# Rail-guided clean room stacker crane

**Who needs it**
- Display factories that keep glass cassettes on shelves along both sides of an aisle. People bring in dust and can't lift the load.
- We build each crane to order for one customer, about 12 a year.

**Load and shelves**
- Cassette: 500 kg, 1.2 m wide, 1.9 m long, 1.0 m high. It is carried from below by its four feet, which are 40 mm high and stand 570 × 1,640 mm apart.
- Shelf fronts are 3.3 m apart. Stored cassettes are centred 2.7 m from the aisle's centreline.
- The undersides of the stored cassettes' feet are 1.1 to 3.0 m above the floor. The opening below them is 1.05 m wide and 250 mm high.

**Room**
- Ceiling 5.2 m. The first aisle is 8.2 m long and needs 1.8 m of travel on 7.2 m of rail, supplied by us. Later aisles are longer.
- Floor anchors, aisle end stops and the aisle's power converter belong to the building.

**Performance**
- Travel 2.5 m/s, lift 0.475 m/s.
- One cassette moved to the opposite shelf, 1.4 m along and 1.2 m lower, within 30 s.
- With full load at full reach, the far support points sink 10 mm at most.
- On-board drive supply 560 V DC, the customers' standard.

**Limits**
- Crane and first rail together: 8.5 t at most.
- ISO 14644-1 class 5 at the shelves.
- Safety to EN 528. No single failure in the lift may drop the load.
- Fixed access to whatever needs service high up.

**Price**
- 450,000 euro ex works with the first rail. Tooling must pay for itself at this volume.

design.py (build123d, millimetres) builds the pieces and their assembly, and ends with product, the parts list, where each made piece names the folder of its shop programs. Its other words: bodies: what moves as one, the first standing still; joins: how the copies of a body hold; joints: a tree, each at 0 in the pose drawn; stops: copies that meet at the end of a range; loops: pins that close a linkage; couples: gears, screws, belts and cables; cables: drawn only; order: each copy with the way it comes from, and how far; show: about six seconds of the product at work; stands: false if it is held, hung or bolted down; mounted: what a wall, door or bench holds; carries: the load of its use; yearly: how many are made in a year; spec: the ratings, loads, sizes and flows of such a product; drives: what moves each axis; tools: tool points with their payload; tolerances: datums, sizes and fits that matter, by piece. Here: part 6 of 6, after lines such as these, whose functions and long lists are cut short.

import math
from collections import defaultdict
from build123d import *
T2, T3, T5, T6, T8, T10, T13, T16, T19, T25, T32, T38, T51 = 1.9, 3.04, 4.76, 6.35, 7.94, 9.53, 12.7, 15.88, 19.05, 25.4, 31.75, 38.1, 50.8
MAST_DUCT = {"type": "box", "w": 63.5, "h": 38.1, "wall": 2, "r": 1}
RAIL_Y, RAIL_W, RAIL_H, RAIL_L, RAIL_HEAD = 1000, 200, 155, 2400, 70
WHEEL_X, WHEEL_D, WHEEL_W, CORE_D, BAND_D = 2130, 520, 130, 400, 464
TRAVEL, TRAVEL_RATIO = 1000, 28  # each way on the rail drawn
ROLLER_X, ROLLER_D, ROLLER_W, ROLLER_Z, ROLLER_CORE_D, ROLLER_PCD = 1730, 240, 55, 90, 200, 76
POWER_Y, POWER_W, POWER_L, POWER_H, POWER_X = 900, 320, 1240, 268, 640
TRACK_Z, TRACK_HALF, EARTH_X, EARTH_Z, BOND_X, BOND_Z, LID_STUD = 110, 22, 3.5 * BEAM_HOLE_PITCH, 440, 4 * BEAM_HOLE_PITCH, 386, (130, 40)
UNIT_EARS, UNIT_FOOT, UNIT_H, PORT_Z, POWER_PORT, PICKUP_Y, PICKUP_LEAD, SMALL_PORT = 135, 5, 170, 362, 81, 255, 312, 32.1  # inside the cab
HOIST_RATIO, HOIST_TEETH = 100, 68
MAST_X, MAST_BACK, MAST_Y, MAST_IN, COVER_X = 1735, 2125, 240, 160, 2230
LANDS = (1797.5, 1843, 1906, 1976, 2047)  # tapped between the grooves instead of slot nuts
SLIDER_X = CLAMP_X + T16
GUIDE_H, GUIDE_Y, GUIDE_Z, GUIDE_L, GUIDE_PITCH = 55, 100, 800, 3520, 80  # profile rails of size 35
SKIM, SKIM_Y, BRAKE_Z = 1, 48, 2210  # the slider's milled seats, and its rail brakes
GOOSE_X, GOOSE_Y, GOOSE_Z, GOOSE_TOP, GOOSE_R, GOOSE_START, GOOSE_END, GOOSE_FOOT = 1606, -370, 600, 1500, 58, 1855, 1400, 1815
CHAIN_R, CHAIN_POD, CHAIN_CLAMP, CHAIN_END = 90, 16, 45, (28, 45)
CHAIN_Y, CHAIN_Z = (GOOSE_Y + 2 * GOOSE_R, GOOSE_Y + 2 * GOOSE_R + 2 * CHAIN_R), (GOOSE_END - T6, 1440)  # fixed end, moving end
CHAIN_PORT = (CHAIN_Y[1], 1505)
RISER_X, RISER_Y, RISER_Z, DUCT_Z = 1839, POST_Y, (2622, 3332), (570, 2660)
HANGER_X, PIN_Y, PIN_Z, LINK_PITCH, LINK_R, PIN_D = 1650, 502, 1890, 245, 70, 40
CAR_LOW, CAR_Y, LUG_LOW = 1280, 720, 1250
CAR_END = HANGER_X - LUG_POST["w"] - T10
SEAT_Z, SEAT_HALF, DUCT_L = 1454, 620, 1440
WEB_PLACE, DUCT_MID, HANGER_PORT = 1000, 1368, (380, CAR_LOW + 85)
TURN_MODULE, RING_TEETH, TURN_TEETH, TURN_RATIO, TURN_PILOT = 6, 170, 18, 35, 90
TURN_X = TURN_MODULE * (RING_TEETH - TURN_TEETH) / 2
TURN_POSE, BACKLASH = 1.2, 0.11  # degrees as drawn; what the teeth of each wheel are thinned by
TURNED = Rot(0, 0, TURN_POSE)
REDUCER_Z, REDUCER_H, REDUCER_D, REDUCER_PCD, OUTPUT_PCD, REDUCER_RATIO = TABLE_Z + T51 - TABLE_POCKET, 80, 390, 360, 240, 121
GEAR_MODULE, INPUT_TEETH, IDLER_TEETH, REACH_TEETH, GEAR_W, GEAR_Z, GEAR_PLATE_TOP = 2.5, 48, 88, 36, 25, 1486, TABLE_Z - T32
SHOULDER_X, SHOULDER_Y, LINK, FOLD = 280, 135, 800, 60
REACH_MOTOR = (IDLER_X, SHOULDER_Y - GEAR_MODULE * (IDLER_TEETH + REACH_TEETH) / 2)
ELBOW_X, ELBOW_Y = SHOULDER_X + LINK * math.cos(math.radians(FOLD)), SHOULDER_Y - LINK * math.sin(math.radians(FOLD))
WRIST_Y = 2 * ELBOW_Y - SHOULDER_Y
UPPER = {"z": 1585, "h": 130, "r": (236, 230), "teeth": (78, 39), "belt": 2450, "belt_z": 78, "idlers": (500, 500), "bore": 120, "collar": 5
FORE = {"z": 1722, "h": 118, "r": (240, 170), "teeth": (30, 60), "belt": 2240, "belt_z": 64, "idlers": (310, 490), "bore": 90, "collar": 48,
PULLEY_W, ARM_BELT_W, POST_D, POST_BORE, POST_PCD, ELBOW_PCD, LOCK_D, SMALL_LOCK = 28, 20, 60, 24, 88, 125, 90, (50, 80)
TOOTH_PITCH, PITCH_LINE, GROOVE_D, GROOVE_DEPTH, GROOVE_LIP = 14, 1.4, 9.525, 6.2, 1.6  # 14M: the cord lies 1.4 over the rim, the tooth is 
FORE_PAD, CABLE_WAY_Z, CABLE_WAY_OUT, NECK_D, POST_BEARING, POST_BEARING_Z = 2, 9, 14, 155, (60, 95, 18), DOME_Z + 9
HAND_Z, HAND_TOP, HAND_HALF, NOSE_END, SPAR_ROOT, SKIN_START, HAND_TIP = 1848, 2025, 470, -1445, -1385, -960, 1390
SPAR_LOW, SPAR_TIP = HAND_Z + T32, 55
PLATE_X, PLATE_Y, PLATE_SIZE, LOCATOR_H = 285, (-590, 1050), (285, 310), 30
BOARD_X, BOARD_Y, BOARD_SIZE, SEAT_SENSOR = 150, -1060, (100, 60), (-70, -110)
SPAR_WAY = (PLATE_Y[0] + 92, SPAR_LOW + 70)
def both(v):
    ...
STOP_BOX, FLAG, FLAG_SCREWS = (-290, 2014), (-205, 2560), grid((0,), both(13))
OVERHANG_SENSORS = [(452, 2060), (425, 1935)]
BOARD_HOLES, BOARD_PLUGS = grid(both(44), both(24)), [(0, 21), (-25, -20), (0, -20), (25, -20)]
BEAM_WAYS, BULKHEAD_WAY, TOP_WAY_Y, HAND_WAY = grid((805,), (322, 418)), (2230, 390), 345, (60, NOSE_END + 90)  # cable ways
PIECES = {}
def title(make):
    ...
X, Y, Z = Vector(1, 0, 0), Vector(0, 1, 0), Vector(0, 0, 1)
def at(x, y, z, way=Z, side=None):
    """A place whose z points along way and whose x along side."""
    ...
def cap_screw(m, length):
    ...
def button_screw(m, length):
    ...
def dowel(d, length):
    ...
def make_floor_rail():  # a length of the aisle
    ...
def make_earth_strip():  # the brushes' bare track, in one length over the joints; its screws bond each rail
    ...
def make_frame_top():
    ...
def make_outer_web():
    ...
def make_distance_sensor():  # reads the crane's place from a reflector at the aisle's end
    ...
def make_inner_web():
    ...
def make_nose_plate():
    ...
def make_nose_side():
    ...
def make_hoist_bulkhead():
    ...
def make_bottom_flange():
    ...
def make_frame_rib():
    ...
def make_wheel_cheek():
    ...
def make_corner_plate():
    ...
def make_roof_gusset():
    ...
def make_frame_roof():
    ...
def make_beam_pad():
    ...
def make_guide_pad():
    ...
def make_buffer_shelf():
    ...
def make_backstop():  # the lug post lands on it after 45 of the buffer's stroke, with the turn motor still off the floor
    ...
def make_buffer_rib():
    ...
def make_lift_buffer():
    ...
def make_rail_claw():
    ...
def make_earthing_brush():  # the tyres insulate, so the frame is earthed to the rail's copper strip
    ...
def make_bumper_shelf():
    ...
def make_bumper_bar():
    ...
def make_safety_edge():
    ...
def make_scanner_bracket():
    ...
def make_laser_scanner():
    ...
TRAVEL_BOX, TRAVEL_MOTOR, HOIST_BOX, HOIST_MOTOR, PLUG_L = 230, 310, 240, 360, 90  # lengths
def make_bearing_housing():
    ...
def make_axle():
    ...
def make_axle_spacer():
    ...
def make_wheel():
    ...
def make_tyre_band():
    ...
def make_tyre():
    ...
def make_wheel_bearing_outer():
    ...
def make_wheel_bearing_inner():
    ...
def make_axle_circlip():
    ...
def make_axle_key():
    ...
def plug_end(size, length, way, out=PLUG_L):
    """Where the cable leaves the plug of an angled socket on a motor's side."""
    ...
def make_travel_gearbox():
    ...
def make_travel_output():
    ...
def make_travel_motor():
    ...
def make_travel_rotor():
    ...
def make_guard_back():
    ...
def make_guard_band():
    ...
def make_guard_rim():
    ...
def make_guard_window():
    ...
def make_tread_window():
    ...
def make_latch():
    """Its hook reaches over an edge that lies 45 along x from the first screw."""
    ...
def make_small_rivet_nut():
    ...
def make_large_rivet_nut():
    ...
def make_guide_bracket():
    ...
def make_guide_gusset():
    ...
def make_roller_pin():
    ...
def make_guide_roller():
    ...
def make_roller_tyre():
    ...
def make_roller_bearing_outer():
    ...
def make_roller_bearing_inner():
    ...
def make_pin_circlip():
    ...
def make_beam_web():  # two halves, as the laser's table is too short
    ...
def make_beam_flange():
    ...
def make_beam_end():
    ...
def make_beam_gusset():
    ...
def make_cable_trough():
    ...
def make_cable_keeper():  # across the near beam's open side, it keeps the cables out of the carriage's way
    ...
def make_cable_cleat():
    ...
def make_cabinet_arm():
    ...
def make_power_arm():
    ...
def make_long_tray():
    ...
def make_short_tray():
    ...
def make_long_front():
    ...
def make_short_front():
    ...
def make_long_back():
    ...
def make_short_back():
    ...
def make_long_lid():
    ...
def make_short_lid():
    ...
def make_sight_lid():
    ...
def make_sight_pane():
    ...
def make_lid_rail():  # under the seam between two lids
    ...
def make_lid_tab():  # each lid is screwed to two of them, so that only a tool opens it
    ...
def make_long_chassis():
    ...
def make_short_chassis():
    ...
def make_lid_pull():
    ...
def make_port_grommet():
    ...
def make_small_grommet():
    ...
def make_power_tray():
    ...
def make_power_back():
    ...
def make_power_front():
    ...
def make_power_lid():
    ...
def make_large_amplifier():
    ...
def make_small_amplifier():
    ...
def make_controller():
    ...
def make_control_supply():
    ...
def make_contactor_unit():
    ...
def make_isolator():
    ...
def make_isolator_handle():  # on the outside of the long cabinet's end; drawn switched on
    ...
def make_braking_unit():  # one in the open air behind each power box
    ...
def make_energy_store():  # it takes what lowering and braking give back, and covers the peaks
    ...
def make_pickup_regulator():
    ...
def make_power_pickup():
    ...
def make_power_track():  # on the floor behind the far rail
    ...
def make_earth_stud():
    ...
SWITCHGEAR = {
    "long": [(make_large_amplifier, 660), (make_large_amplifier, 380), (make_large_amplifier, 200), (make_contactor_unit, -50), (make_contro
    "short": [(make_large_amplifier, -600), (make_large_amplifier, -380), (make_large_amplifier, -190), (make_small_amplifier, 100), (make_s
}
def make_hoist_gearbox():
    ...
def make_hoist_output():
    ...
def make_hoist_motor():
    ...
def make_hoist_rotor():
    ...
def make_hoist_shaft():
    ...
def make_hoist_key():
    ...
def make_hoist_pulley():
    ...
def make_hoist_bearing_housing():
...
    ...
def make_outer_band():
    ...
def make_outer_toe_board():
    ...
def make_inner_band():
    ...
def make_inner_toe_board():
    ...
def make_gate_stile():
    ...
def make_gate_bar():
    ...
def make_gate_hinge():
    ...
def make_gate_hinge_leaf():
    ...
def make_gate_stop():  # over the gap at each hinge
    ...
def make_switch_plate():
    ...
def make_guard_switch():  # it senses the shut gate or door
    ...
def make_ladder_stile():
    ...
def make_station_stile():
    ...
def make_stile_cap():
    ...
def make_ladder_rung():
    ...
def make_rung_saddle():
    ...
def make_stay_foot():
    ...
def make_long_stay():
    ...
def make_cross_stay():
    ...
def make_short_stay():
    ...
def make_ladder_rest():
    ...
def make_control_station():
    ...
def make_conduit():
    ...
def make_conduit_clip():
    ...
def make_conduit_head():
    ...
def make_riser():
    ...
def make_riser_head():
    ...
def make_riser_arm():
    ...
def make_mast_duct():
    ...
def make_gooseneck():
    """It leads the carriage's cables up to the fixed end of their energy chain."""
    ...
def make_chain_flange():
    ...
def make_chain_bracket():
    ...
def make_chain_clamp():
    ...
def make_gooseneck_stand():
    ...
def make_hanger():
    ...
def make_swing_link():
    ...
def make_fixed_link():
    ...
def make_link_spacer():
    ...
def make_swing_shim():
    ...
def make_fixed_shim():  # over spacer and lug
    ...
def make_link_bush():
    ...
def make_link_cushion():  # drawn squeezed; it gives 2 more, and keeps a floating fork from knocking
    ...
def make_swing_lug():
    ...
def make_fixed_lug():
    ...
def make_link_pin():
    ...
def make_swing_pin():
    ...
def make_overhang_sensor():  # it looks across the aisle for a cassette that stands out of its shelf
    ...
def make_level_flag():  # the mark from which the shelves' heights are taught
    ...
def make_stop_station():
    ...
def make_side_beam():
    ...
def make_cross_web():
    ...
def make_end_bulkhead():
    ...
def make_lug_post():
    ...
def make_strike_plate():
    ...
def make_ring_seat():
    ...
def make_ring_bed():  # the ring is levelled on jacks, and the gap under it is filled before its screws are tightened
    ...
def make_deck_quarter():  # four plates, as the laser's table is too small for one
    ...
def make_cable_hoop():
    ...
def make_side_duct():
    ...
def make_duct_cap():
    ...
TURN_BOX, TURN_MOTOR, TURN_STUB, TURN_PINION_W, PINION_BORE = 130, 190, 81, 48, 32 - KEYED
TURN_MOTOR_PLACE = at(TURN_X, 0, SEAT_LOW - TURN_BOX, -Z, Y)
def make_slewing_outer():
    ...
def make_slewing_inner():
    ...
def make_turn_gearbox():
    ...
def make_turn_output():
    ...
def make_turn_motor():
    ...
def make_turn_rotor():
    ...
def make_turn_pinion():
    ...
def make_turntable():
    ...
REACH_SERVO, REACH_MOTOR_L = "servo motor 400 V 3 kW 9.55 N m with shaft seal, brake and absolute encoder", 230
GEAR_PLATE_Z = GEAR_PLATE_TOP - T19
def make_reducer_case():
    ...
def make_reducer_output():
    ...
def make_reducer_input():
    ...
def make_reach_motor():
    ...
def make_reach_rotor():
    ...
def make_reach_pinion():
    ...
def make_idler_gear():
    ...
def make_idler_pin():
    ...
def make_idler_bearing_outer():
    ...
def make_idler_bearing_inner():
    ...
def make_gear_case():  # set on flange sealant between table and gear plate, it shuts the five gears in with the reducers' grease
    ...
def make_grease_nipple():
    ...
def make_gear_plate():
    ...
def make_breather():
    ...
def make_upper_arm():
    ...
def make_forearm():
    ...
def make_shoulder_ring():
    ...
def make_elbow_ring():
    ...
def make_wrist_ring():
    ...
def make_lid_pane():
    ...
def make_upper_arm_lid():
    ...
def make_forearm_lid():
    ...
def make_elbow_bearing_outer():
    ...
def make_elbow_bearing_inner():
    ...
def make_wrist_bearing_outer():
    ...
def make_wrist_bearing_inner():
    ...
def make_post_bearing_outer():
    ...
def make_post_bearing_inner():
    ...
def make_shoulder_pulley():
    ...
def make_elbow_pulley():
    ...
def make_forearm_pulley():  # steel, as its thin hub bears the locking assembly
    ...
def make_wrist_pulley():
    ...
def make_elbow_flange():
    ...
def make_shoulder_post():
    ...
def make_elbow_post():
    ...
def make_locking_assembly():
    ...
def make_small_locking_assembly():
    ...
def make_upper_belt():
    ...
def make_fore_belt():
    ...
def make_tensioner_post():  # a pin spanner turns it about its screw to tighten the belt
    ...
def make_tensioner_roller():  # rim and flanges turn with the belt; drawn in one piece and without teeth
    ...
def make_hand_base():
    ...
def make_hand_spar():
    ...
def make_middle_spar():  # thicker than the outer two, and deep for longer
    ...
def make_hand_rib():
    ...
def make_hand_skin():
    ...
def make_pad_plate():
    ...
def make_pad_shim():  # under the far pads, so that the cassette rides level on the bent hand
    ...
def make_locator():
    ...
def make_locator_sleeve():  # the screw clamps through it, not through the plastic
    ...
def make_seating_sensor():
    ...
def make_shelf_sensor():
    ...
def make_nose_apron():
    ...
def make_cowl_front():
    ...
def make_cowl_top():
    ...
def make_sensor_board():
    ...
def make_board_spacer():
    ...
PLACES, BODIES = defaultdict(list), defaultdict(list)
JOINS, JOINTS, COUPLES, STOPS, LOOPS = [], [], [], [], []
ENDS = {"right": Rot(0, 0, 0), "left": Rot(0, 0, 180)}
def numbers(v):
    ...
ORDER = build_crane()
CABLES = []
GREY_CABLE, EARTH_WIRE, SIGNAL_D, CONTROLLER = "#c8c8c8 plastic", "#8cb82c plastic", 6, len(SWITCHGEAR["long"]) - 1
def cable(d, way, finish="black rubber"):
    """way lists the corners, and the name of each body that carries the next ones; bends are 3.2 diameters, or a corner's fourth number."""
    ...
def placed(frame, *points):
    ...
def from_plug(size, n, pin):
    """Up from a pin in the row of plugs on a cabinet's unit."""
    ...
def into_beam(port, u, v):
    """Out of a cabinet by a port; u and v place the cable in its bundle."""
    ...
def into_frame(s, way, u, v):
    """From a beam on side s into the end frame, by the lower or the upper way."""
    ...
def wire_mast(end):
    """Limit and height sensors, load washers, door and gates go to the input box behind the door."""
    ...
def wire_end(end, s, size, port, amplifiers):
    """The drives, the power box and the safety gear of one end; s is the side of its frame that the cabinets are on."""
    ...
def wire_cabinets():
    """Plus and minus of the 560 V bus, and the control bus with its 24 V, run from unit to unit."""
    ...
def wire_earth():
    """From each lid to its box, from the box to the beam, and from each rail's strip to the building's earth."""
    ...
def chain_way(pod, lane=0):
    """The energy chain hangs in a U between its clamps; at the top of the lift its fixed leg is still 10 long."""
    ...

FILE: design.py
def into_carriage(u, v, b, a, pod, lane=0):
    """From the right frame through the gooseneck and the energy chain; b and a place the cable in the tube, pod and lane in the chain."""
    x, y, low, high, z = GOOSE_X + a, GOOSE_Y + b, GOOSE_Z + a, GOOSE_TOP - b, CAR_LOW + 85 + v
    mouth, port_y, port_z = CHAIN_Y[0] - b, CHAIN_PORT[0] + b, CHAIN_PORT[1] + a
    frame = [(2015 - a, y - 55, 410), (2015 - a, y - 55, low), (GOOSE_START + 50, y, low)]
    tube = [(x, y, low, GOOSE_R - a), (x, y, high, GOOSE_R - b), (x, mouth, high, GOOSE_R - b), (x, mouth, CHAIN_Z[0] - 3, 0)]
    entry = [(x, port_y, CHAIN_Z[1] - 3, 0), (x, port_y, port_z), (CAR_END - 70, port_y, port_z), (CAR_END - 250, u - 420, z), (WEB_PLACE + 100, u - 420, z)]
    return into_frame(-1, 0, u, v) + frame + tube + chain_way(pod, lane) + entry, z


def wire_hanger(end):
    """The rail brakes of one mast, through slider, slot and hanger."""
    x, y, z = SLIDER_X + T25 + 14, GUIDE_Y - 50, BRAKE_Z
    cable(4, ["carriage"] + placed(ENDS[end], (x, -y, z + 40), (x, y, z + 40)), GREY_CABLE)
    return placed(ENDS[end], (HANGER_X - 40, 150, z), (HANGER_X + T38 + 18, 150, z), (HANGER_X + T38 + 18, 0, z), (x, 0, z), (x, y, z))


def through_arm():
    """Up the hollow post of each joint, along the link and under its bearing."""
    way = []
    for link, (x, y), heading, body in ((UPPER, (SHOULDER_X, SHOULDER_Y), -FOLD, "right upper arm"), (FORE, (ELBOW_X, ELBOW_Y), FOLD - 180, "right forearm")):
        top, low, drop = link["belt_z"] + PULLEY_W, CABLE_WAY_Z + 4, LINK - link["bearing"]["od"] / 2 - CABLE_WAY_OUT - 4
        points = placed(TURNED * Pos(x, y, link["z"]) * Rot(0, 0, heading), (0, 0, top + 14), (90, 0, top + 14), (135, 0, top + 4), (drop, 0, top + 4), (drop, 0, low), (LINK, 0, low))
        way += [body, *points]
    return way


def wire_carriage():
    inner, top = SEAT_HALF - 70, HAND_TOP + T3 + T8 + 7
    plug = lambda n, z: placed(TURNED, *[(BOARD_X + BOARD_PLUGS[n][0], BOARD_Y + BOARD_PLUGS[n][1], q) for q in (z, SPAR_LOW + 9.6)])
    way, z = into_carriage(-13, 0, -3, -5.6, 1)
    socket, = placed(TURN_MOTOR_PLACE, plug_end(130, TURN_MOTOR, -Z))
    cable(11, from_plug("short", 3, -20) + into_beam(3.5, -13, 0) + way + [(TURN_X, -433, z), (TURN_X, socket.Y, z), socket])
    way, z = into_carriage(0, 0, -3, 5.6, -1)
    lead, socket = placed(TURNED * at(*REACH_MOTOR, GEAR_PLATE_Z, -Z), *(plug_end(130, REACH_MOTOR_L, -X, PLUG_L + out) for out in (60, 0)))
    low = GEAR_PLATE_Z - REACH_MOTOR_L - 15  # a loop under the turn axis takes the table's twist
    cable(11, from_plug("short", 4, -20) + into_beam(3.5, 0, 0) + way + [(inner, -420, z), (0, -420, low), (0, -60, low), "table", (0, 60, low), (lead.X, 90, low), lead, socket])
    way, z = into_carriage(13, 0, 8, 0, 0)
    table = [(inner, -407, z), (20, -400, low), (20, -40, low), "table"] + placed(TURNED, (20, SHOULDER_Y, low), (SHOULDER_X, SHOULDER_Y, low))
    cable(SIGNAL_D, from_plug("long", CONTROLLER, -20) + into_beam(-1.5, 8, 0) + way + table + through_arm() + ["hand"] + placed(TURNED, (SHOULDER_X, WRIST_Y, SPAR_LOW + 70)) + plug(0, SPAR_LOW + 70))
    way, z = into_carriage(-6, 6, 6.5, 6.2, -0.3, 3)
    x, (y, height), (port_y, port_z) = HANGER_X - 40, STOP_BOX, HANGER_PORT
    rise = [(CAR_END - 100, port_y, port_z), (x, port_y, port_z), (x, port_y, PIN_Z - 60)]
    cable(SIGNAL_D, from_plug("long", CONTROLLER, -30) + into_beam(-1.5, -8, 0) + way + [(-WEB_PLACE - 100, -426, z)] + placed(ENDS["left"], *rise) + [(-x, y, PIN_Z), (-x, y, height - 55)], GREY_CABLE)
    cable(SIGNAL_D, ["carriage", (-x, y, height + 55), (-x, y, BRAKE_Z)] + wire_hanger("left"), GREY_CABLE)
    way, z = into_carriage(6, -6, 6.5, -6.2, 0.3, 3)
    cable(SIGNAL_D, from_plug("long", CONTROLLER, -40) + into_beam(-1.5, 0, 0) + way[:-2] + [(CAR_END - 250, port_y, port_z)] + rise + [(x, 290, BRAKE_Z)] + wire_hanger("right"), GREY_CABLE)
    for y, z in OVERHANG_SENSORS:  # they share the right brakes' cable
        x = HANGER_X + T38 + 8
        cable(4, ["carriage", (x, 14 - y, z + 12), (x, 14 - y, z + 35), (x, -70, z + 100), (x, -70, BRAKE_Z - 8), (x + 10, -8, BRAKE_Z - 8), (SLIDER_X + T25 + 14, -8, BRAKE_Z - 8), (SLIDER_X + T25 + 14, 50 - GUIDE_Y, BRAKE_Z - 8)], GREY_CABLE)
    for pod in (-1, 0, 1):  # the flat clean room energy chain, 48 x 16, 1680 long, least radius 80
        cable(CHAIN_POD, chain_way(pod))

    z, (x, y) = SPAR_LOW + 50, HAND_WAY
    cable(4, ["hand"] + placed(TURNED, (38, y - 35, HAND_Z - 28), (x, y - 35, HAND_Z - 28), (x, y, HAND_Z - 28), (x, y, z)) + plug(2, z), GREY_CABLE)
    edge, near, far = PLATE_X + SEAT_SENSOR[0] - 14, SPAR_WAY[0], PLATE_Y[1] - 92
    cable(4, ["hand"] + placed(TURNED, (-edge, near, top), (-75, near, top), (-75, *SPAR_WAY), (75, *SPAR_WAY)) + plug(1, z), GREY_CABLE)
    cable(4, ["hand"] + placed(TURNED, (edge, far, top + T10), (75, far, top + T10), (75, far, z + 44)) + plug(3, z + 44), GREY_CABLE)


wire_end("right", -1, "short", 5.5, (0, 1, 2))
wire_end("left", 1, "long", -5.5, (0, 1, 2))
wire_mast("right")
wire_mast("left")
wire_cabinets()
wire_earth()
wire_carriage()
cable(34, [(LANDS[0], y, 2485) for y in (-MAST_Y - MAST_DUCT["h"], -440)] + [(RISER_X - 18, 63 - RISER_Y, z) for z in (2710, RISER_Z[1] + 20)])  # empty hose to the riser
for litz in both(TRACK_HALF):  # the track's feed and return, to the aisle's converter
    cable(14, [(-RAIL_L - x, POWER_Y + PICKUP_Y + litz, z) for x, z in ((0, TRACK_Z), (80, TRACK_Z), (260, 7), (1100, 7))])


def copies(make, *sizes, name=None):
    piece = make(*sizes)
    return [place * piece for place in PLACES[name or title(make)]]


if __name__ == "__main__":
    assembly = Compound(children=[
        *copies(make_floor_rail),  # Floor rail
        *copies(make_earth_strip),  # Earth strip
        *copies(make_frame_top),  # Frame top
        *copies(make_outer_web),  # Outer web
        *copies(make_distance_sensor),  # Distance sensor
        *copies(make_inner_web),  # Inner web
        *copies(make_nose_plate),  # Nose plate
        *copies(make_nose_side),  # Nose side
        *copies(make_hoist_bulkhead),  # Hoist bulkhead
        *copies(make_bottom_flange),  # Bottom flange
        *copies(make_frame_rib),  # Frame rib
        *copies(make_wheel_cheek),  # Wheel cheek
        *copies(make_corner_plate),  # Corner plate
        *copies(make_roof_gusset),  # Roof gusset
        *copies(make_frame_roof),  # Frame roof
        *copies(make_beam_pad),  # Beam pad
        *copies(make_guide_pad),  # Guide pad
        *copies(make_buffer_shelf),  # Buffer shelf
        *copies(make_backstop),  # Backstop
        *copies(make_buffer_rib),  # Buffer rib
        *copies(make_lift_buffer),  # Lift buffer
        *copies(make_rail_claw),  # Rail claw
        *copies(make_earthing_brush),  # Earthing brush
        *copies(make_bumper_shelf),  # Bumper shelf
        *copies(make_bumper_bar),  # Bumper bar
        *copies(make_safety_edge),  # Safety edge
        *copies(make_scanner_bracket),  # Scanner bracket
        *copies(make_laser_scanner),  # Laser scanner
        *copies(make_bearing_housing),  # Bearing housing
        *copies(make_axle),  # Axle
        *copies(make_axle_spacer),  # Axle spacer
        *copies(make_wheel),  # Wheel
        *copies(make_tyre_band),  # Tyre band
        *copies(make_tyre),  # Tyre

        *copies(make_wheel_bearing_outer),  # Wheel bearing outer
        *copies(make_wheel_bearing_inner),  # Wheel bearing inner
        *copies(make_axle_circlip),  # Axle circlip
        *copies(make_axle_key),  # Axle key
        *copies(make_travel_gearbox),  # Travel gearbox
        *copies(make_travel_output),  # Travel output
        *copies(make_travel_motor),  # Travel motor
        *copies(make_travel_rotor),  # Travel rotor
        *copies(make_guard_back),  # Guard back
        *copies(make_guard_band),  # Guard band
        *copies(make_guard_rim),  # Guard rim
        *copies(make_guard_window),  # Guard window
        *copies(make_tread_window),  # Tread window
        *copies(make_latch),  # Latch
        *copies(make_small_rivet_nut),  # Small rivet nut
        *copies(make_large_rivet_nut),  # Large rivet nut
        *copies(make_guide_bracket),  # Guide bracket
        *copies(make_guide_gusset),  # Guide gusset
        *copies(make_roller_pin),  # Roller pin
        *copies(make_guide_roller),  # Guide roller
        *copies(make_roller_tyre),  # Roller tyre
        *copies(make_roller_bearing_outer),  # Roller bearing outer
        *copies(make_roller_bearing_inner),  # Roller bearing inner
        *copies(make_pin_circlip),  # Pin circlip
        *copies(make_beam_web),  # Beam web
        *copies(make_beam_flange),  # Beam flange
        *copies(make_beam_end),  # Beam end
        *copies(make_beam_gusset),  # Beam gusset
        *copies(make_cable_trough),  # Cable trough
        *copies(make_cable_keeper),  # Cable keeper
        *copies(make_cable_cleat),  # Cable cleat
        *copies(make_cabinet_arm),  # Cabinet arm
        *copies(make_power_arm),  # Power arm
        *copies(make_long_tray),  # Long tray
        *copies(make_short_tray),  # Short tray
        *copies(make_long_front),  # Long front
        *copies(make_short_front),  # Short front
        *copies(make_long_back),  # Long back
        *copies(make_short_back),  # Short back
        *copies(make_long_lid),  # Long lid
        *copies(make_short_lid),  # Short lid
        *copies(make_sight_lid),  # Sight lid
        *copies(make_sight_pane),  # Sight pane
        *copies(make_lid_rail),  # Lid rail
        *copies(make_lid_tab),  # Lid tab
        *copies(make_long_chassis),  # Long chassis
        *copies(make_short_chassis),  # Short chassis
        *copies(make_lid_pull),  # Lid pull
        *copies(make_port_grommet),  # Port grommet
        *copies(make_small_grommet),  # Small grommet
        *copies(make_power_tray),  # Power tray
        *copies(make_power_back),  # Power back
        *copies(make_power_front),  # Power front
        *copies(make_power_lid),  # Power lid
        *copies(make_large_amplifier),  # Large amplifier
        *copies(make_small_amplifier),  # Small amplifier
        *copies(make_controller),  # Controller
        *copies(make_control_supply),  # Control supply
        *copies(make_contactor_unit),  # Contactor unit
        *copies(make_isolator),  # Isolator
        *copies(make_isolator_handle),  # Isolator handle
        *copies(make_braking_unit),  # Braking unit
        *copies(make_energy_store),  # Energy store
        *copies(make_pickup_regulator),  # Pickup regulator
        *copies(make_power_pickup),  # Power pickup
        *copies(make_power_track),  # Power track
        *copies(make_earth_stud),  # Earth stud
        *copies(make_hoist_gearbox),  # Hoist gearbox
        *copies(make_hoist_output),  # Hoist output
        *copies(make_hoist_motor),  # Hoist motor
        *copies(make_hoist_rotor),  # Hoist rotor
        *copies(make_hoist_shaft),  # Hoist shaft
        *copies(make_hoist_key),  # Hoist key
        *copies(make_hoist_pulley),  # Hoist pulley
        *copies(make_hoist_bearing_housing),  # Hoist bearing housing
        *copies(make_hoist_bearing_insert),  # Hoist bearing insert
        *copies(make_lift_belt),  # Lift belt
        *copies(make_mast),  # Mast
        *copies(make_mast_foot),  # Mast foot
        *copies(make_head_plate),  # Head plate
        *copies(make_lift_stop),  # Lift stop
        *copies(make_stop_pad),  # Stop pad
        *copies(make_head_cheek),  # Head cheek
        *copies(make_head_drum),  # Head drum
        *copies(make_drum_flange),  # Drum flange
        *copies(make_drum_axle),  # Drum axle
        *copies(make_tension_screw),  # Tension screw
        *copies(make_load_washer),  # Load washer
        *copies(make_drum_spacer),  # Drum spacer
        *copies(make_drum_bearing_outer),  # Drum bearing outer
        *copies(make_drum_bearing_inner),  # Drum bearing inner
        *copies(make_head_hood),  # Head hood
        *copies(make_outer_hood_pane),  # Outer hood pane
        *copies(make_inner_hood_pane),  # Inner hood pane
        *copies(make_front_cover),  # Front cover
        *copies(make_window_cover),  # Window cover
        *copies(make_cover_pane),  # Cover pane
        *copies(make_outer_cover),  # Outer cover
        *copies(make_door_cover),  # Door cover
        *copies(make_fan_cover),  # Fan cover
        *copies(make_door_frame),  # Door frame
        *copies(make_door_pane),  # Door pane
        *copies(make_door_hinge),  # Door hinge
        *copies(make_door_hinge_leaf),  # Door hinge leaf
        *copies(make_door_lock),  # Door lock
        *copies(make_barrel_nut),  # Barrel nut
        *copies(make_lock_insert),  # Lock insert
        *copies(make_door_cam),  # Door cam
        *copies(make_door_handle),  # Door handle
        *copies(make_fan_box),  # Fan box
        *copies(make_fan_box_end),  # Fan box end
        *copies(make_fan_box_pane),  # Fan box pane
        *copies(make_filter_fan),  # Filter fan
        *copies(make_lift_rail),  # Lift rail
        *copies(make_lift_block),  # Lift block
        *copies(make_rail_bed),  # Rail bed
        *copies(make_rail_brake),  # Rail brake
        *copies(make_limit_sensor),  # Limit sensor
        *copies(make_height_sensor),  # Height sensor
        *copies(make_input_box),  # Input box
        *copies(make_slider),  # Slider
        *copies(make_slider_neck),  # Slider neck
        *copies(make_clamp_base),  # Clamp base
        *copies(make_clamp_plate),  # Clamp plate
        *copies(make_stool_plate),  # Stool plate
        *copies(make_stool_web),  # Stool web
        *copies(make_stool_rib),  # Stool rib
        *copies(make_tie_bar),  # Tie bar
        *copies(make_nut_bar),  # Nut bar
        *copies(make_tie_cap),  # Tie cap
        *copies(make_tie_rung),  # Tie rung
        *copies(make_tie_gusset),  # Tie gusset
        *copies(make_strut_fork),  # Strut fork
        *copies(make_lower_strut_tube),  # Lower strut tube
        *copies(make_side_strut_tube),  # Side strut tube
        *copies(make_end_strut_tube),  # End strut tube
        *copies(make_coarse_plug),  # Coarse plug
        *copies(make_fine_plug),  # Fine plug
        *copies(make_strut_stud),  # Strut stud
        *copies(make_coarse_nut),  # Coarse nut
        *copies(make_fine_nut),  # Fine nut
        *copies(make_strut_ear),  # Strut ear
        *copies(make_strut_foot),  # Strut foot
        *copies(make_strut_plate),  # Strut plate
        *copies(make_strut_block),  # Strut block
        *copies(make_strut_horn),  # Strut horn
        *copies(make_platform_bracket),  # Platform bracket
        *copies(make_deck_edge),  # Deck edge
        *copies(make_deck_joist),  # Deck joist
        *copies(make_deck_end),  # Deck end
        *copies(make_platform_deck),  # Platform deck
        *copies(make_railing_post),  # Railing post
        *copies(make_hand_rail),  # Hand rail
        *copies(make_post_plug),  # Post plug
        *copies(make_outer_band),  # Outer band
        *copies(make_outer_toe_board),  # Outer toe board
        *copies(make_inner_band),  # Inner band
        *copies(make_inner_toe_board),  # Inner toe board
        *copies(make_gate_stile),  # Gate stile
        *copies(make_gate_bar),  # Gate bar
        *copies(make_gate_hinge),  # Gate hinge
        *copies(make_gate_hinge_leaf),  # Gate hinge leaf
        *copies(make_gate_stop),  # Gate stop
        *copies(make_switch_plate),  # Switch plate
        *copies(make_guard_switch),  # Guard switch
        *copies(make_ladder_stile),  # Ladder stile
        *copies(make_station_stile),  # Station stile
        *copies(make_stile_cap),  # Stile cap
        *copies(make_ladder_rung),  # Ladder rung
        *copies(make_rung_saddle),  # Rung saddle
        *copies(make_stay_foot),  # Stay foot
        *copies(make_long_stay),  # Long stay
        *copies(make_cross_stay),  # Cross stay
        *copies(make_short_stay),  # Short stay
        *copies(make_ladder_rest),  # Ladder rest
        *copies(make_control_station),  # Control station
        *copies(make_conduit),  # Conduit
        *copies(make_conduit_clip),  # Conduit clip
        *copies(make_conduit_head),  # Conduit head
        *copies(make_riser),  # Riser
        *copies(make_riser_head),  # Riser head
        *copies(make_riser_arm),  # Riser arm
        *copies(make_mast_duct),  # Mast duct
        *copies(make_gooseneck),  # Gooseneck
        *copies(make_chain_flange),  # Chain flange
        *copies(make_chain_bracket),  # Chain bracket
        *copies(make_chain_clamp),  # Chain clamp
        *copies(make_gooseneck_stand),  # Gooseneck stand
        *copies(make_hanger),  # Hanger
        *copies(make_swing_link),  # Swing link
        *copies(make_fixed_link),  # Fixed link
        *copies(make_link_spacer),  # Link spacer
        *copies(make_swing_shim),  # Swing shim
        *copies(make_fixed_shim),  # Fixed shim
        *copies(make_link_bush),  # Link bush
        *copies(make_link_cushion),  # Link cushion
        *copies(make_swing_lug),  # Swing lug
        *copies(make_fixed_lug),  # Fixed lug
        *copies(make_link_pin),  # Link pin
        *copies(make_swing_pin),  # Swing pin
        *copies(make_overhang_sensor),  # Overhang sensor
        *copies(make_level_flag),  # Level flag
        *copies(make_stop_station),  # Stop station
        *copies(make_side_beam),  # Side beam
        *copies(make_cross_web),  # Cross web
        *copies(make_end_bulkhead),  # End bulkhead
        *copies(make_lug_post),  # Lug post
        *copies(make_strike_plate),  # Strike plate
        *copies(make_ring_seat),  # Ring seat
        *copies(make_ring_bed),  # Ring bed
        *copies(make_deck_quarter),  # Deck quarter
        *copies(make_cable_hoop),  # Cable hoop
        *copies(make_side_duct),  # Side duct
        *copies(make_duct_cap),  # Duct cap
        *copies(make_slewing_outer),  # Slewing outer
        *copies(make_slewing_inner),  # Slewing inner
        *copies(make_turn_gearbox),  # Turn gearbox
        *copies(make_turn_output),  # Turn output
        *copies(make_turn_motor),  # Turn motor
        *copies(make_turn_rotor),  # Turn rotor
        *copies(make_turn_pinion),  # Turn pinion
        *copies(make_turntable),  # Turntable
        *copies(make_reducer_case),  # Reducer case
        *copies(make_reducer_output),  # Reducer output
        *copies(make_reducer_input),  # Reducer input
        *copies(make_reach_motor),  # Reach motor
        *copies(make_reach_rotor),  # Reach rotor
        *copies(make_reach_pinion),  # Reach pinion
        *copies(make_idler_gear),  # Idler gear
        *copies(make_idler_pin),  # Idler pin
        *copies(make_idler_bearing_outer),  # Idler bearing outer
        *copies(make_idler_bearing_inner),  # Idler bearing inner
        *copies(make_gear_case),  # Gear case
        *copies(make_grease_nipple),  # Grease nipple
        *copies(make_gear_plate),  # Gear plate
        *copies(make_breather),  # Breather
        *copies(make_upper_arm),  # Upper arm
        *copies(make_forearm),  # Forearm
        *copies(make_shoulder_ring),  # Shoulder ring
        *copies(make_elbow_ring),  # Elbow ring
        *copies(make_wrist_ring),  # Wrist ring
        *copies(make_lid_pane),  # Lid pane
        *copies(make_upper_arm_lid),  # Upper arm lid
        *copies(make_forearm_lid),  # Forearm lid
        *copies(make_elbow_bearing_outer),  # Elbow bearing outer
        *copies(make_elbow_bearing_inner),  # Elbow bearing inner
        *copies(make_wrist_bearing_outer),  # Wrist bearing outer
        *copies(make_wrist_bearing_inner),  # Wrist bearing inner
        *copies(make_post_bearing_outer),  # Post bearing outer
        *copies(make_post_bearing_inner),  # Post bearing inner
        *copies(make_shoulder_pulley),  # Shoulder pulley
        *copies(make_elbow_pulley),  # Elbow pulley
        *copies(make_forearm_pulley),  # Forearm pulley
        *copies(make_wrist_pulley),  # Wrist pulley
        *copies(make_elbow_flange),  # Elbow flange
        *copies(make_shoulder_post),  # Shoulder post
        *copies(make_elbow_post),  # Elbow post
        *copies(make_locking_assembly),  # Locking assembly
        *copies(make_small_locking_assembly),  # Small locking assembly
        *copies(make_upper_belt),  # Upper belt
        *copies(make_fore_belt),  # Fore belt
        *copies(make_tensioner_post),  # Tensioner post
        *copies(make_tensioner_roller),  # Tensioner roller
        *copies(make_hand_base),  # Hand base
        *copies(make_hand_spar),  # Hand spar
        *copies(make_middle_spar),  # Middle spar
        *copies(make_hand_rib),  # Hand rib
        *copies(make_hand_skin),  # Hand skin
        *copies(make_pad_plate),  # Pad plate
        *copies(make_pad_shim),  # Pad shim
        *copies(make_locator),  # Locator
        *copies(make_locator_sleeve),  # Locator sleeve
        *copies(make_seating_sensor),  # Seating sensor
        *copies(make_shelf_sensor),  # Shelf sensor
        *copies(make_nose_apron),  # Nose apron
        *copies(make_cowl_front),  # Cowl front
        *copies(make_cowl_top),  # Cowl top
        *copies(make_sensor_board),  # Sensor board
        *copies(make_board_spacer),  # Board spacer
        *copies(button_screw, 4, 10, name="Button screw M4x10"),  # Button screw M4x10
        *copies(button_screw, 5, 12, name="Button screw M5x12"),  # Button screw M5x12
        *copies(button_screw, 5, 16, name="Button screw M5x16"),  # Button screw M5x16
        *copies(button_screw, 6, 20, name="Button screw M6x20"),  # Button screw M6x20
        *copies(button_screw, 6, 30, name="Button screw M6x30"),  # Button screw M6x30
        *copies(dowel, 8, 30, name="Dowel 8x30"),  # Dowel 8x30
        *copies(dowel, 10, 40, name="Dowel 10x40"),  # Dowel 10x40
        *copies(dowel, 10, 70, name="Dowel 10x70"),  # Dowel 10x70
        *copies(dowel, 10, 80, name="Dowel 10x80"),  # Dowel 10x80
        *copies(cap_screw, 3, 16, name="Screw M3x16"),  # Screw M3x16
        *copies(cap_screw, 4, 20, name="Screw M4x20"),  # Screw M4x20
        *copies(cap_screw, 5, 12, name="Screw M5x12"),  # Screw M5x12
        *copies(cap_screw, 5, 16, name="Screw M5x16"),  # Screw M5x16
        *copies(cap_screw, 5, 35, name="Screw M5x35"),  # Screw M5x35
        *copies(cap_screw, 5, 70, name="Screw M5x70"),  # Screw M5x70
        *copies(cap_screw, 6, 16, name="Screw M6x16"),  # Screw M6x16
        *copies(cap_screw, 6, 30, name="Screw M6x30"),  # Screw M6x30
        *copies(cap_screw, 6, 55, name="Screw M6x55"),  # Screw M6x55
        *copies(cap_screw, 8, 16, name="Screw M8x16"),  # Screw M8x16
        *copies(cap_screw, 8, 20, name="Screw M8x20"),  # Screw M8x20
        *copies(cap_screw, 8, 25, name="Screw M8x25"),  # Screw M8x25
        *copies(cap_screw, 8, 30, name="Screw M8x30"),  # Screw M8x30
        *copies(cap_screw, 8, 35, name="Screw M8x35"),  # Screw M8x35
        *copies(cap_screw, 8, 40, name="Screw M8x40"),  # Screw M8x40
        *copies(cap_screw, 8, 50, name="Screw M8x50"),  # Screw M8x50
        *copies(cap_screw, 8, 130, name="Screw M8x130"),  # Screw M8x130
        *copies(cap_screw, 10, 25, name="Screw M10x25"),  # Screw M10x25
        *copies(cap_screw, 10, 30, name="Screw M10x30"),  # Screw M10x30
        *copies(cap_screw, 10, 40, name="Screw M10x40"),  # Screw M10x40
        *copies(cap_screw, 10, 45, name="Screw M10x45"),  # Screw M10x45
        *copies(cap_screw, 10, 50, name="Screw M10x50"),  # Screw M10x50
        *copies(cap_screw, 12, 25, name="Screw M12x25"),  # Screw M12x25
        *copies(cap_screw, 12, 30, name="Screw M12x30"),  # Screw M12x30
        *copies(cap_screw, 12, 35, name="Screw M12x35"),  # Screw M12x35
        *copies(cap_screw, 12, 40, name="Screw M12x40"),  # Screw M12x40
        *copies(cap_screw, 12, 45, name="Screw M12x45"),  # Screw M12x45
        *copies(cap_screw, 12, 60, name="Screw M12x60"),  # Screw M12x60
        *copies(cap_screw, 12, 70, name="Screw M12x70"),  # Screw M12x70
        *copies(cap_screw, 12, 80, name="Screw M12x80"),  # Screw M12x80
        *copies(cap_screw, 12, 120, name="Screw M12x120"),  # Screw M12x120
        *copies(cap_screw, 16, 25, name="Screw M16x25"),  # Screw M16x25
        *copies(cap_screw, 16, 35, name="Screw M16x35"),  # Screw M16x35
        *copies(cap_screw, 16, 40, name="Screw M16x40"),  # Screw M16x40
        *copies(cap_screw, 16, 45, name="Screw M16x45"),  # Screw M16x45
        *copies(cap_screw, 16, 50, name="Screw M16x50"),  # Screw M16x50
    ])

EFFICIENCY = 0.94
WHEEL_TORQUE = 14.3 * TRAVEL_RATIO * EFFICIENCY
TRAVEL_FORCE, TRAVEL_SPEED = WHEEL_TORQUE / (WHEEL_D / 2000), 2500  # of each of the four wheel drives
LIFT_FORCE = 2 * 23.9 * HOIST_RATIO * EFFICIENCY / (HOIST_TEETH * TOOTH_PITCH / (2000 * math.pi))  # two hoists
TURN_TORQUE = 6.4 * TURN_RATIO * RING_TEETH / TURN_TEETH * EFFICIENCY
REACH_TORQUE = 9.55 * INPUT_TEETH / REACH_TEETH * REDUCER_RATIO * 0.8
PAYLOAD_KG = 500
ROLLING = {"wheel 2": WHEEL_D, "wheel 3": -WHEEL_D, "wheel 4": -WHEEL_D} | {f"guide roller {n}": ROLLER_D * (-1) ** n for n in (1, 2, 3, 4)}
AXES = ["travel", "lift", "turn", "reach"]
CYCLE = [  # a cassette is fetched from a shelf on one side of the aisle and set down on the other: the four axes, seconds
    (700, 600, -TURN_POSE, 0, 1.5),
    (700, 600, -TURN_POSE, 2 * FOLD, 2),
    (700, 700, -TURN_POSE, 2 * FOLD, 0.4),
    (700, 700, -TURN_POSE, 0, 2),
    (-700, -600, 180 - TURN_POSE, 0, 3.6),
    (-700, -600, 180 - TURN_POSE, 2 * FOLD, 2),
    (-700, -700, 180 - TURN_POSE, 2 * FOLD, 0.4),
    (-700, -700, 180 - TURN_POSE, 0, 2),
]

product = {
    "name": "Rail-guided twin-mast clean room stacker crane",
    "yearly": 12,
    "pieces": PIECES,
    "bodies": dict(BODIES),
    "joins": JOINS,
    "joints": sorted(JOINTS, key=lambda joint: joint["name"] not in AXES),
    "couples": COUPLES,
    "loops": LOOPS,
    "stops": STOPS,
    # The dowel holes of each pair are drilled and reamed through both while they are screwed together; the two are marked and stay a pair.
    "tolerances": {"together": [["Upper arm lid", "Upper arm"], ["Forearm lid", "Forearm"], ["Gear plate", "Turntable"], ["Gear case", "Turntable"], ["Gear plate", "Gear case"]]},
    "drives": [
        {"joint": "travel", "by": ["Travel motor-1", "Travel rotor-1"], "rated": round(TRAVEL_FORCE), "peak": round(2.5 * TRAVEL_FORCE), "speed": TRAVEL_SPEED, "brake": True},
        # Wheels 2 to 4 are no axes of their own: the controller runs them in step with the travel
        *[{"joint": f"wheel {n}", "by": [f"Travel motor-{n}", f"Travel rotor-{n}"], "rated": round(WHEEL_TORQUE), "peak": round(2.5 * WHEEL_TORQUE),
           "speed": round(math.degrees(2 * TRAVEL_SPEED / WHEEL_D)), "brake": True} for n in (2, 3, 4)],
        # Two hoists in step share this rating, half each; only the first is named
        {"joint": "lift", "by": ["Hoist motor-1", "Hoist rotor-1"], "rated": round(LIFT_FORCE), "peak": round(2 * LIFT_FORCE), "speed": 475, "brake": True},
        {"joint": "turn", "by": ["Turn motor-1", "Turn rotor-1"], "rated": round(TURN_TORQUE), "peak": round(2.5 * TURN_TORQUE), "speed": 50, "brake": True},
        {"joint": "reach", "by": ["Reach motor-1", "Reach rotor-1"], "rated": round(REACH_TORQUE), "peak": round(2.5 * REACH_TORQUE), "speed": 60, "brake": True},
    ],
    "tools": [{"on": "Hand skin-1", "at": numbers((TURNED * Pos(0, sum(PLATE_Y) / 2, HAND_TOP + T3)).position), "payload_kg": PAYLOAD_KG}],
    "carries": [{"on": [f"Pad plate-{k}" for k in range(1, 5)], "newtons": round(9.81 * PAYLOAD_KG)}],
    # Supply rails:
    #   560 V DC, 70 A steady and 140 A peak (the drives take 128 A at most): floor track -> two 20 kW pickups -> regulators, each with a 20 kW
    #     capacitor store and a braking unit -> two feeders of 3 x 6 mm2 -> isolator -> fuses and two 160 A safety contactors -> bus of 2 x 25 mm2 -> amplifiers.
    #     The stores take back 120 kJ; only what is left goes to the braking units, 4 kW and 50 kW peak together.
    #   24 V DC, 40 A: converter ahead of the contactors -> controller, motor brakes (7 A), rail brakes (7 A), scanners, sensors, fans, stations.
    #   Earth: lids -> boxes -> beams, by wires on studs of their own; frames -> four brushes -> copper strips on the rails -> 16 mm2 leads to the building.
    # Each motor has one hybrid cable for phases, earth, brake and encoder, from its own amplifier:
    #   travel 1 to 4: 7.5 kW amplifiers, 4 x 2.5 mm2, 12 A, 30 A peak; hoists 1 and 2: 7.5 kW amplifiers, 4 x 4 mm2, 20 A, 40 A peak;
    #   turn and reach: 3 kW amplifiers, 4 x 1.5 mm2, 5 and 8 A, 20 A peak, through the energy chain.
    # The three stop buttons, both scanners and both safety edges go to two-channel inputs of the controller, which opens the contactors,
    # takes the torque off and drops the motor and rail brakes. So do, by each mast's input box, its two limit sensors, door and two gates,
    # its load washers (slack or broken belt, overload) and its height sensor (5 mm of skew or slip, 0.7 m/s).
    # The rail brakes hang on two safe outputs, through the energy chain; the left pair shares the cable of the carriage's stop button.
    # The two distance sensors limit speed and travel at the aisle's ends. The crane travels and turns only while the reach encoder reads home.
    # The mast fans hang on the controller, the cabinet fans on the control bus, the power boxes' fans on their regulators.
    # The seating and shelf sensors go to the sensor board, and from there through the right arm and the energy chain to the controller.
    "cables": CABLES,
    "order": ORDER,
    "stands": False,
    "mounted": [copy for copy in BODIES["floor"] if copy.startswith(("Floor rail", "Power track"))],
    "show": [{"move": dict(zip(AXES, pose)) | {name: round(math.degrees(2 * pose[0] / d), 1) for name, d in ROLLING.items()}, "seconds": seconds} for *pose, seconds in CYCLE],
    "spec": {"grams": 6_400_000, "volts": 560},
}
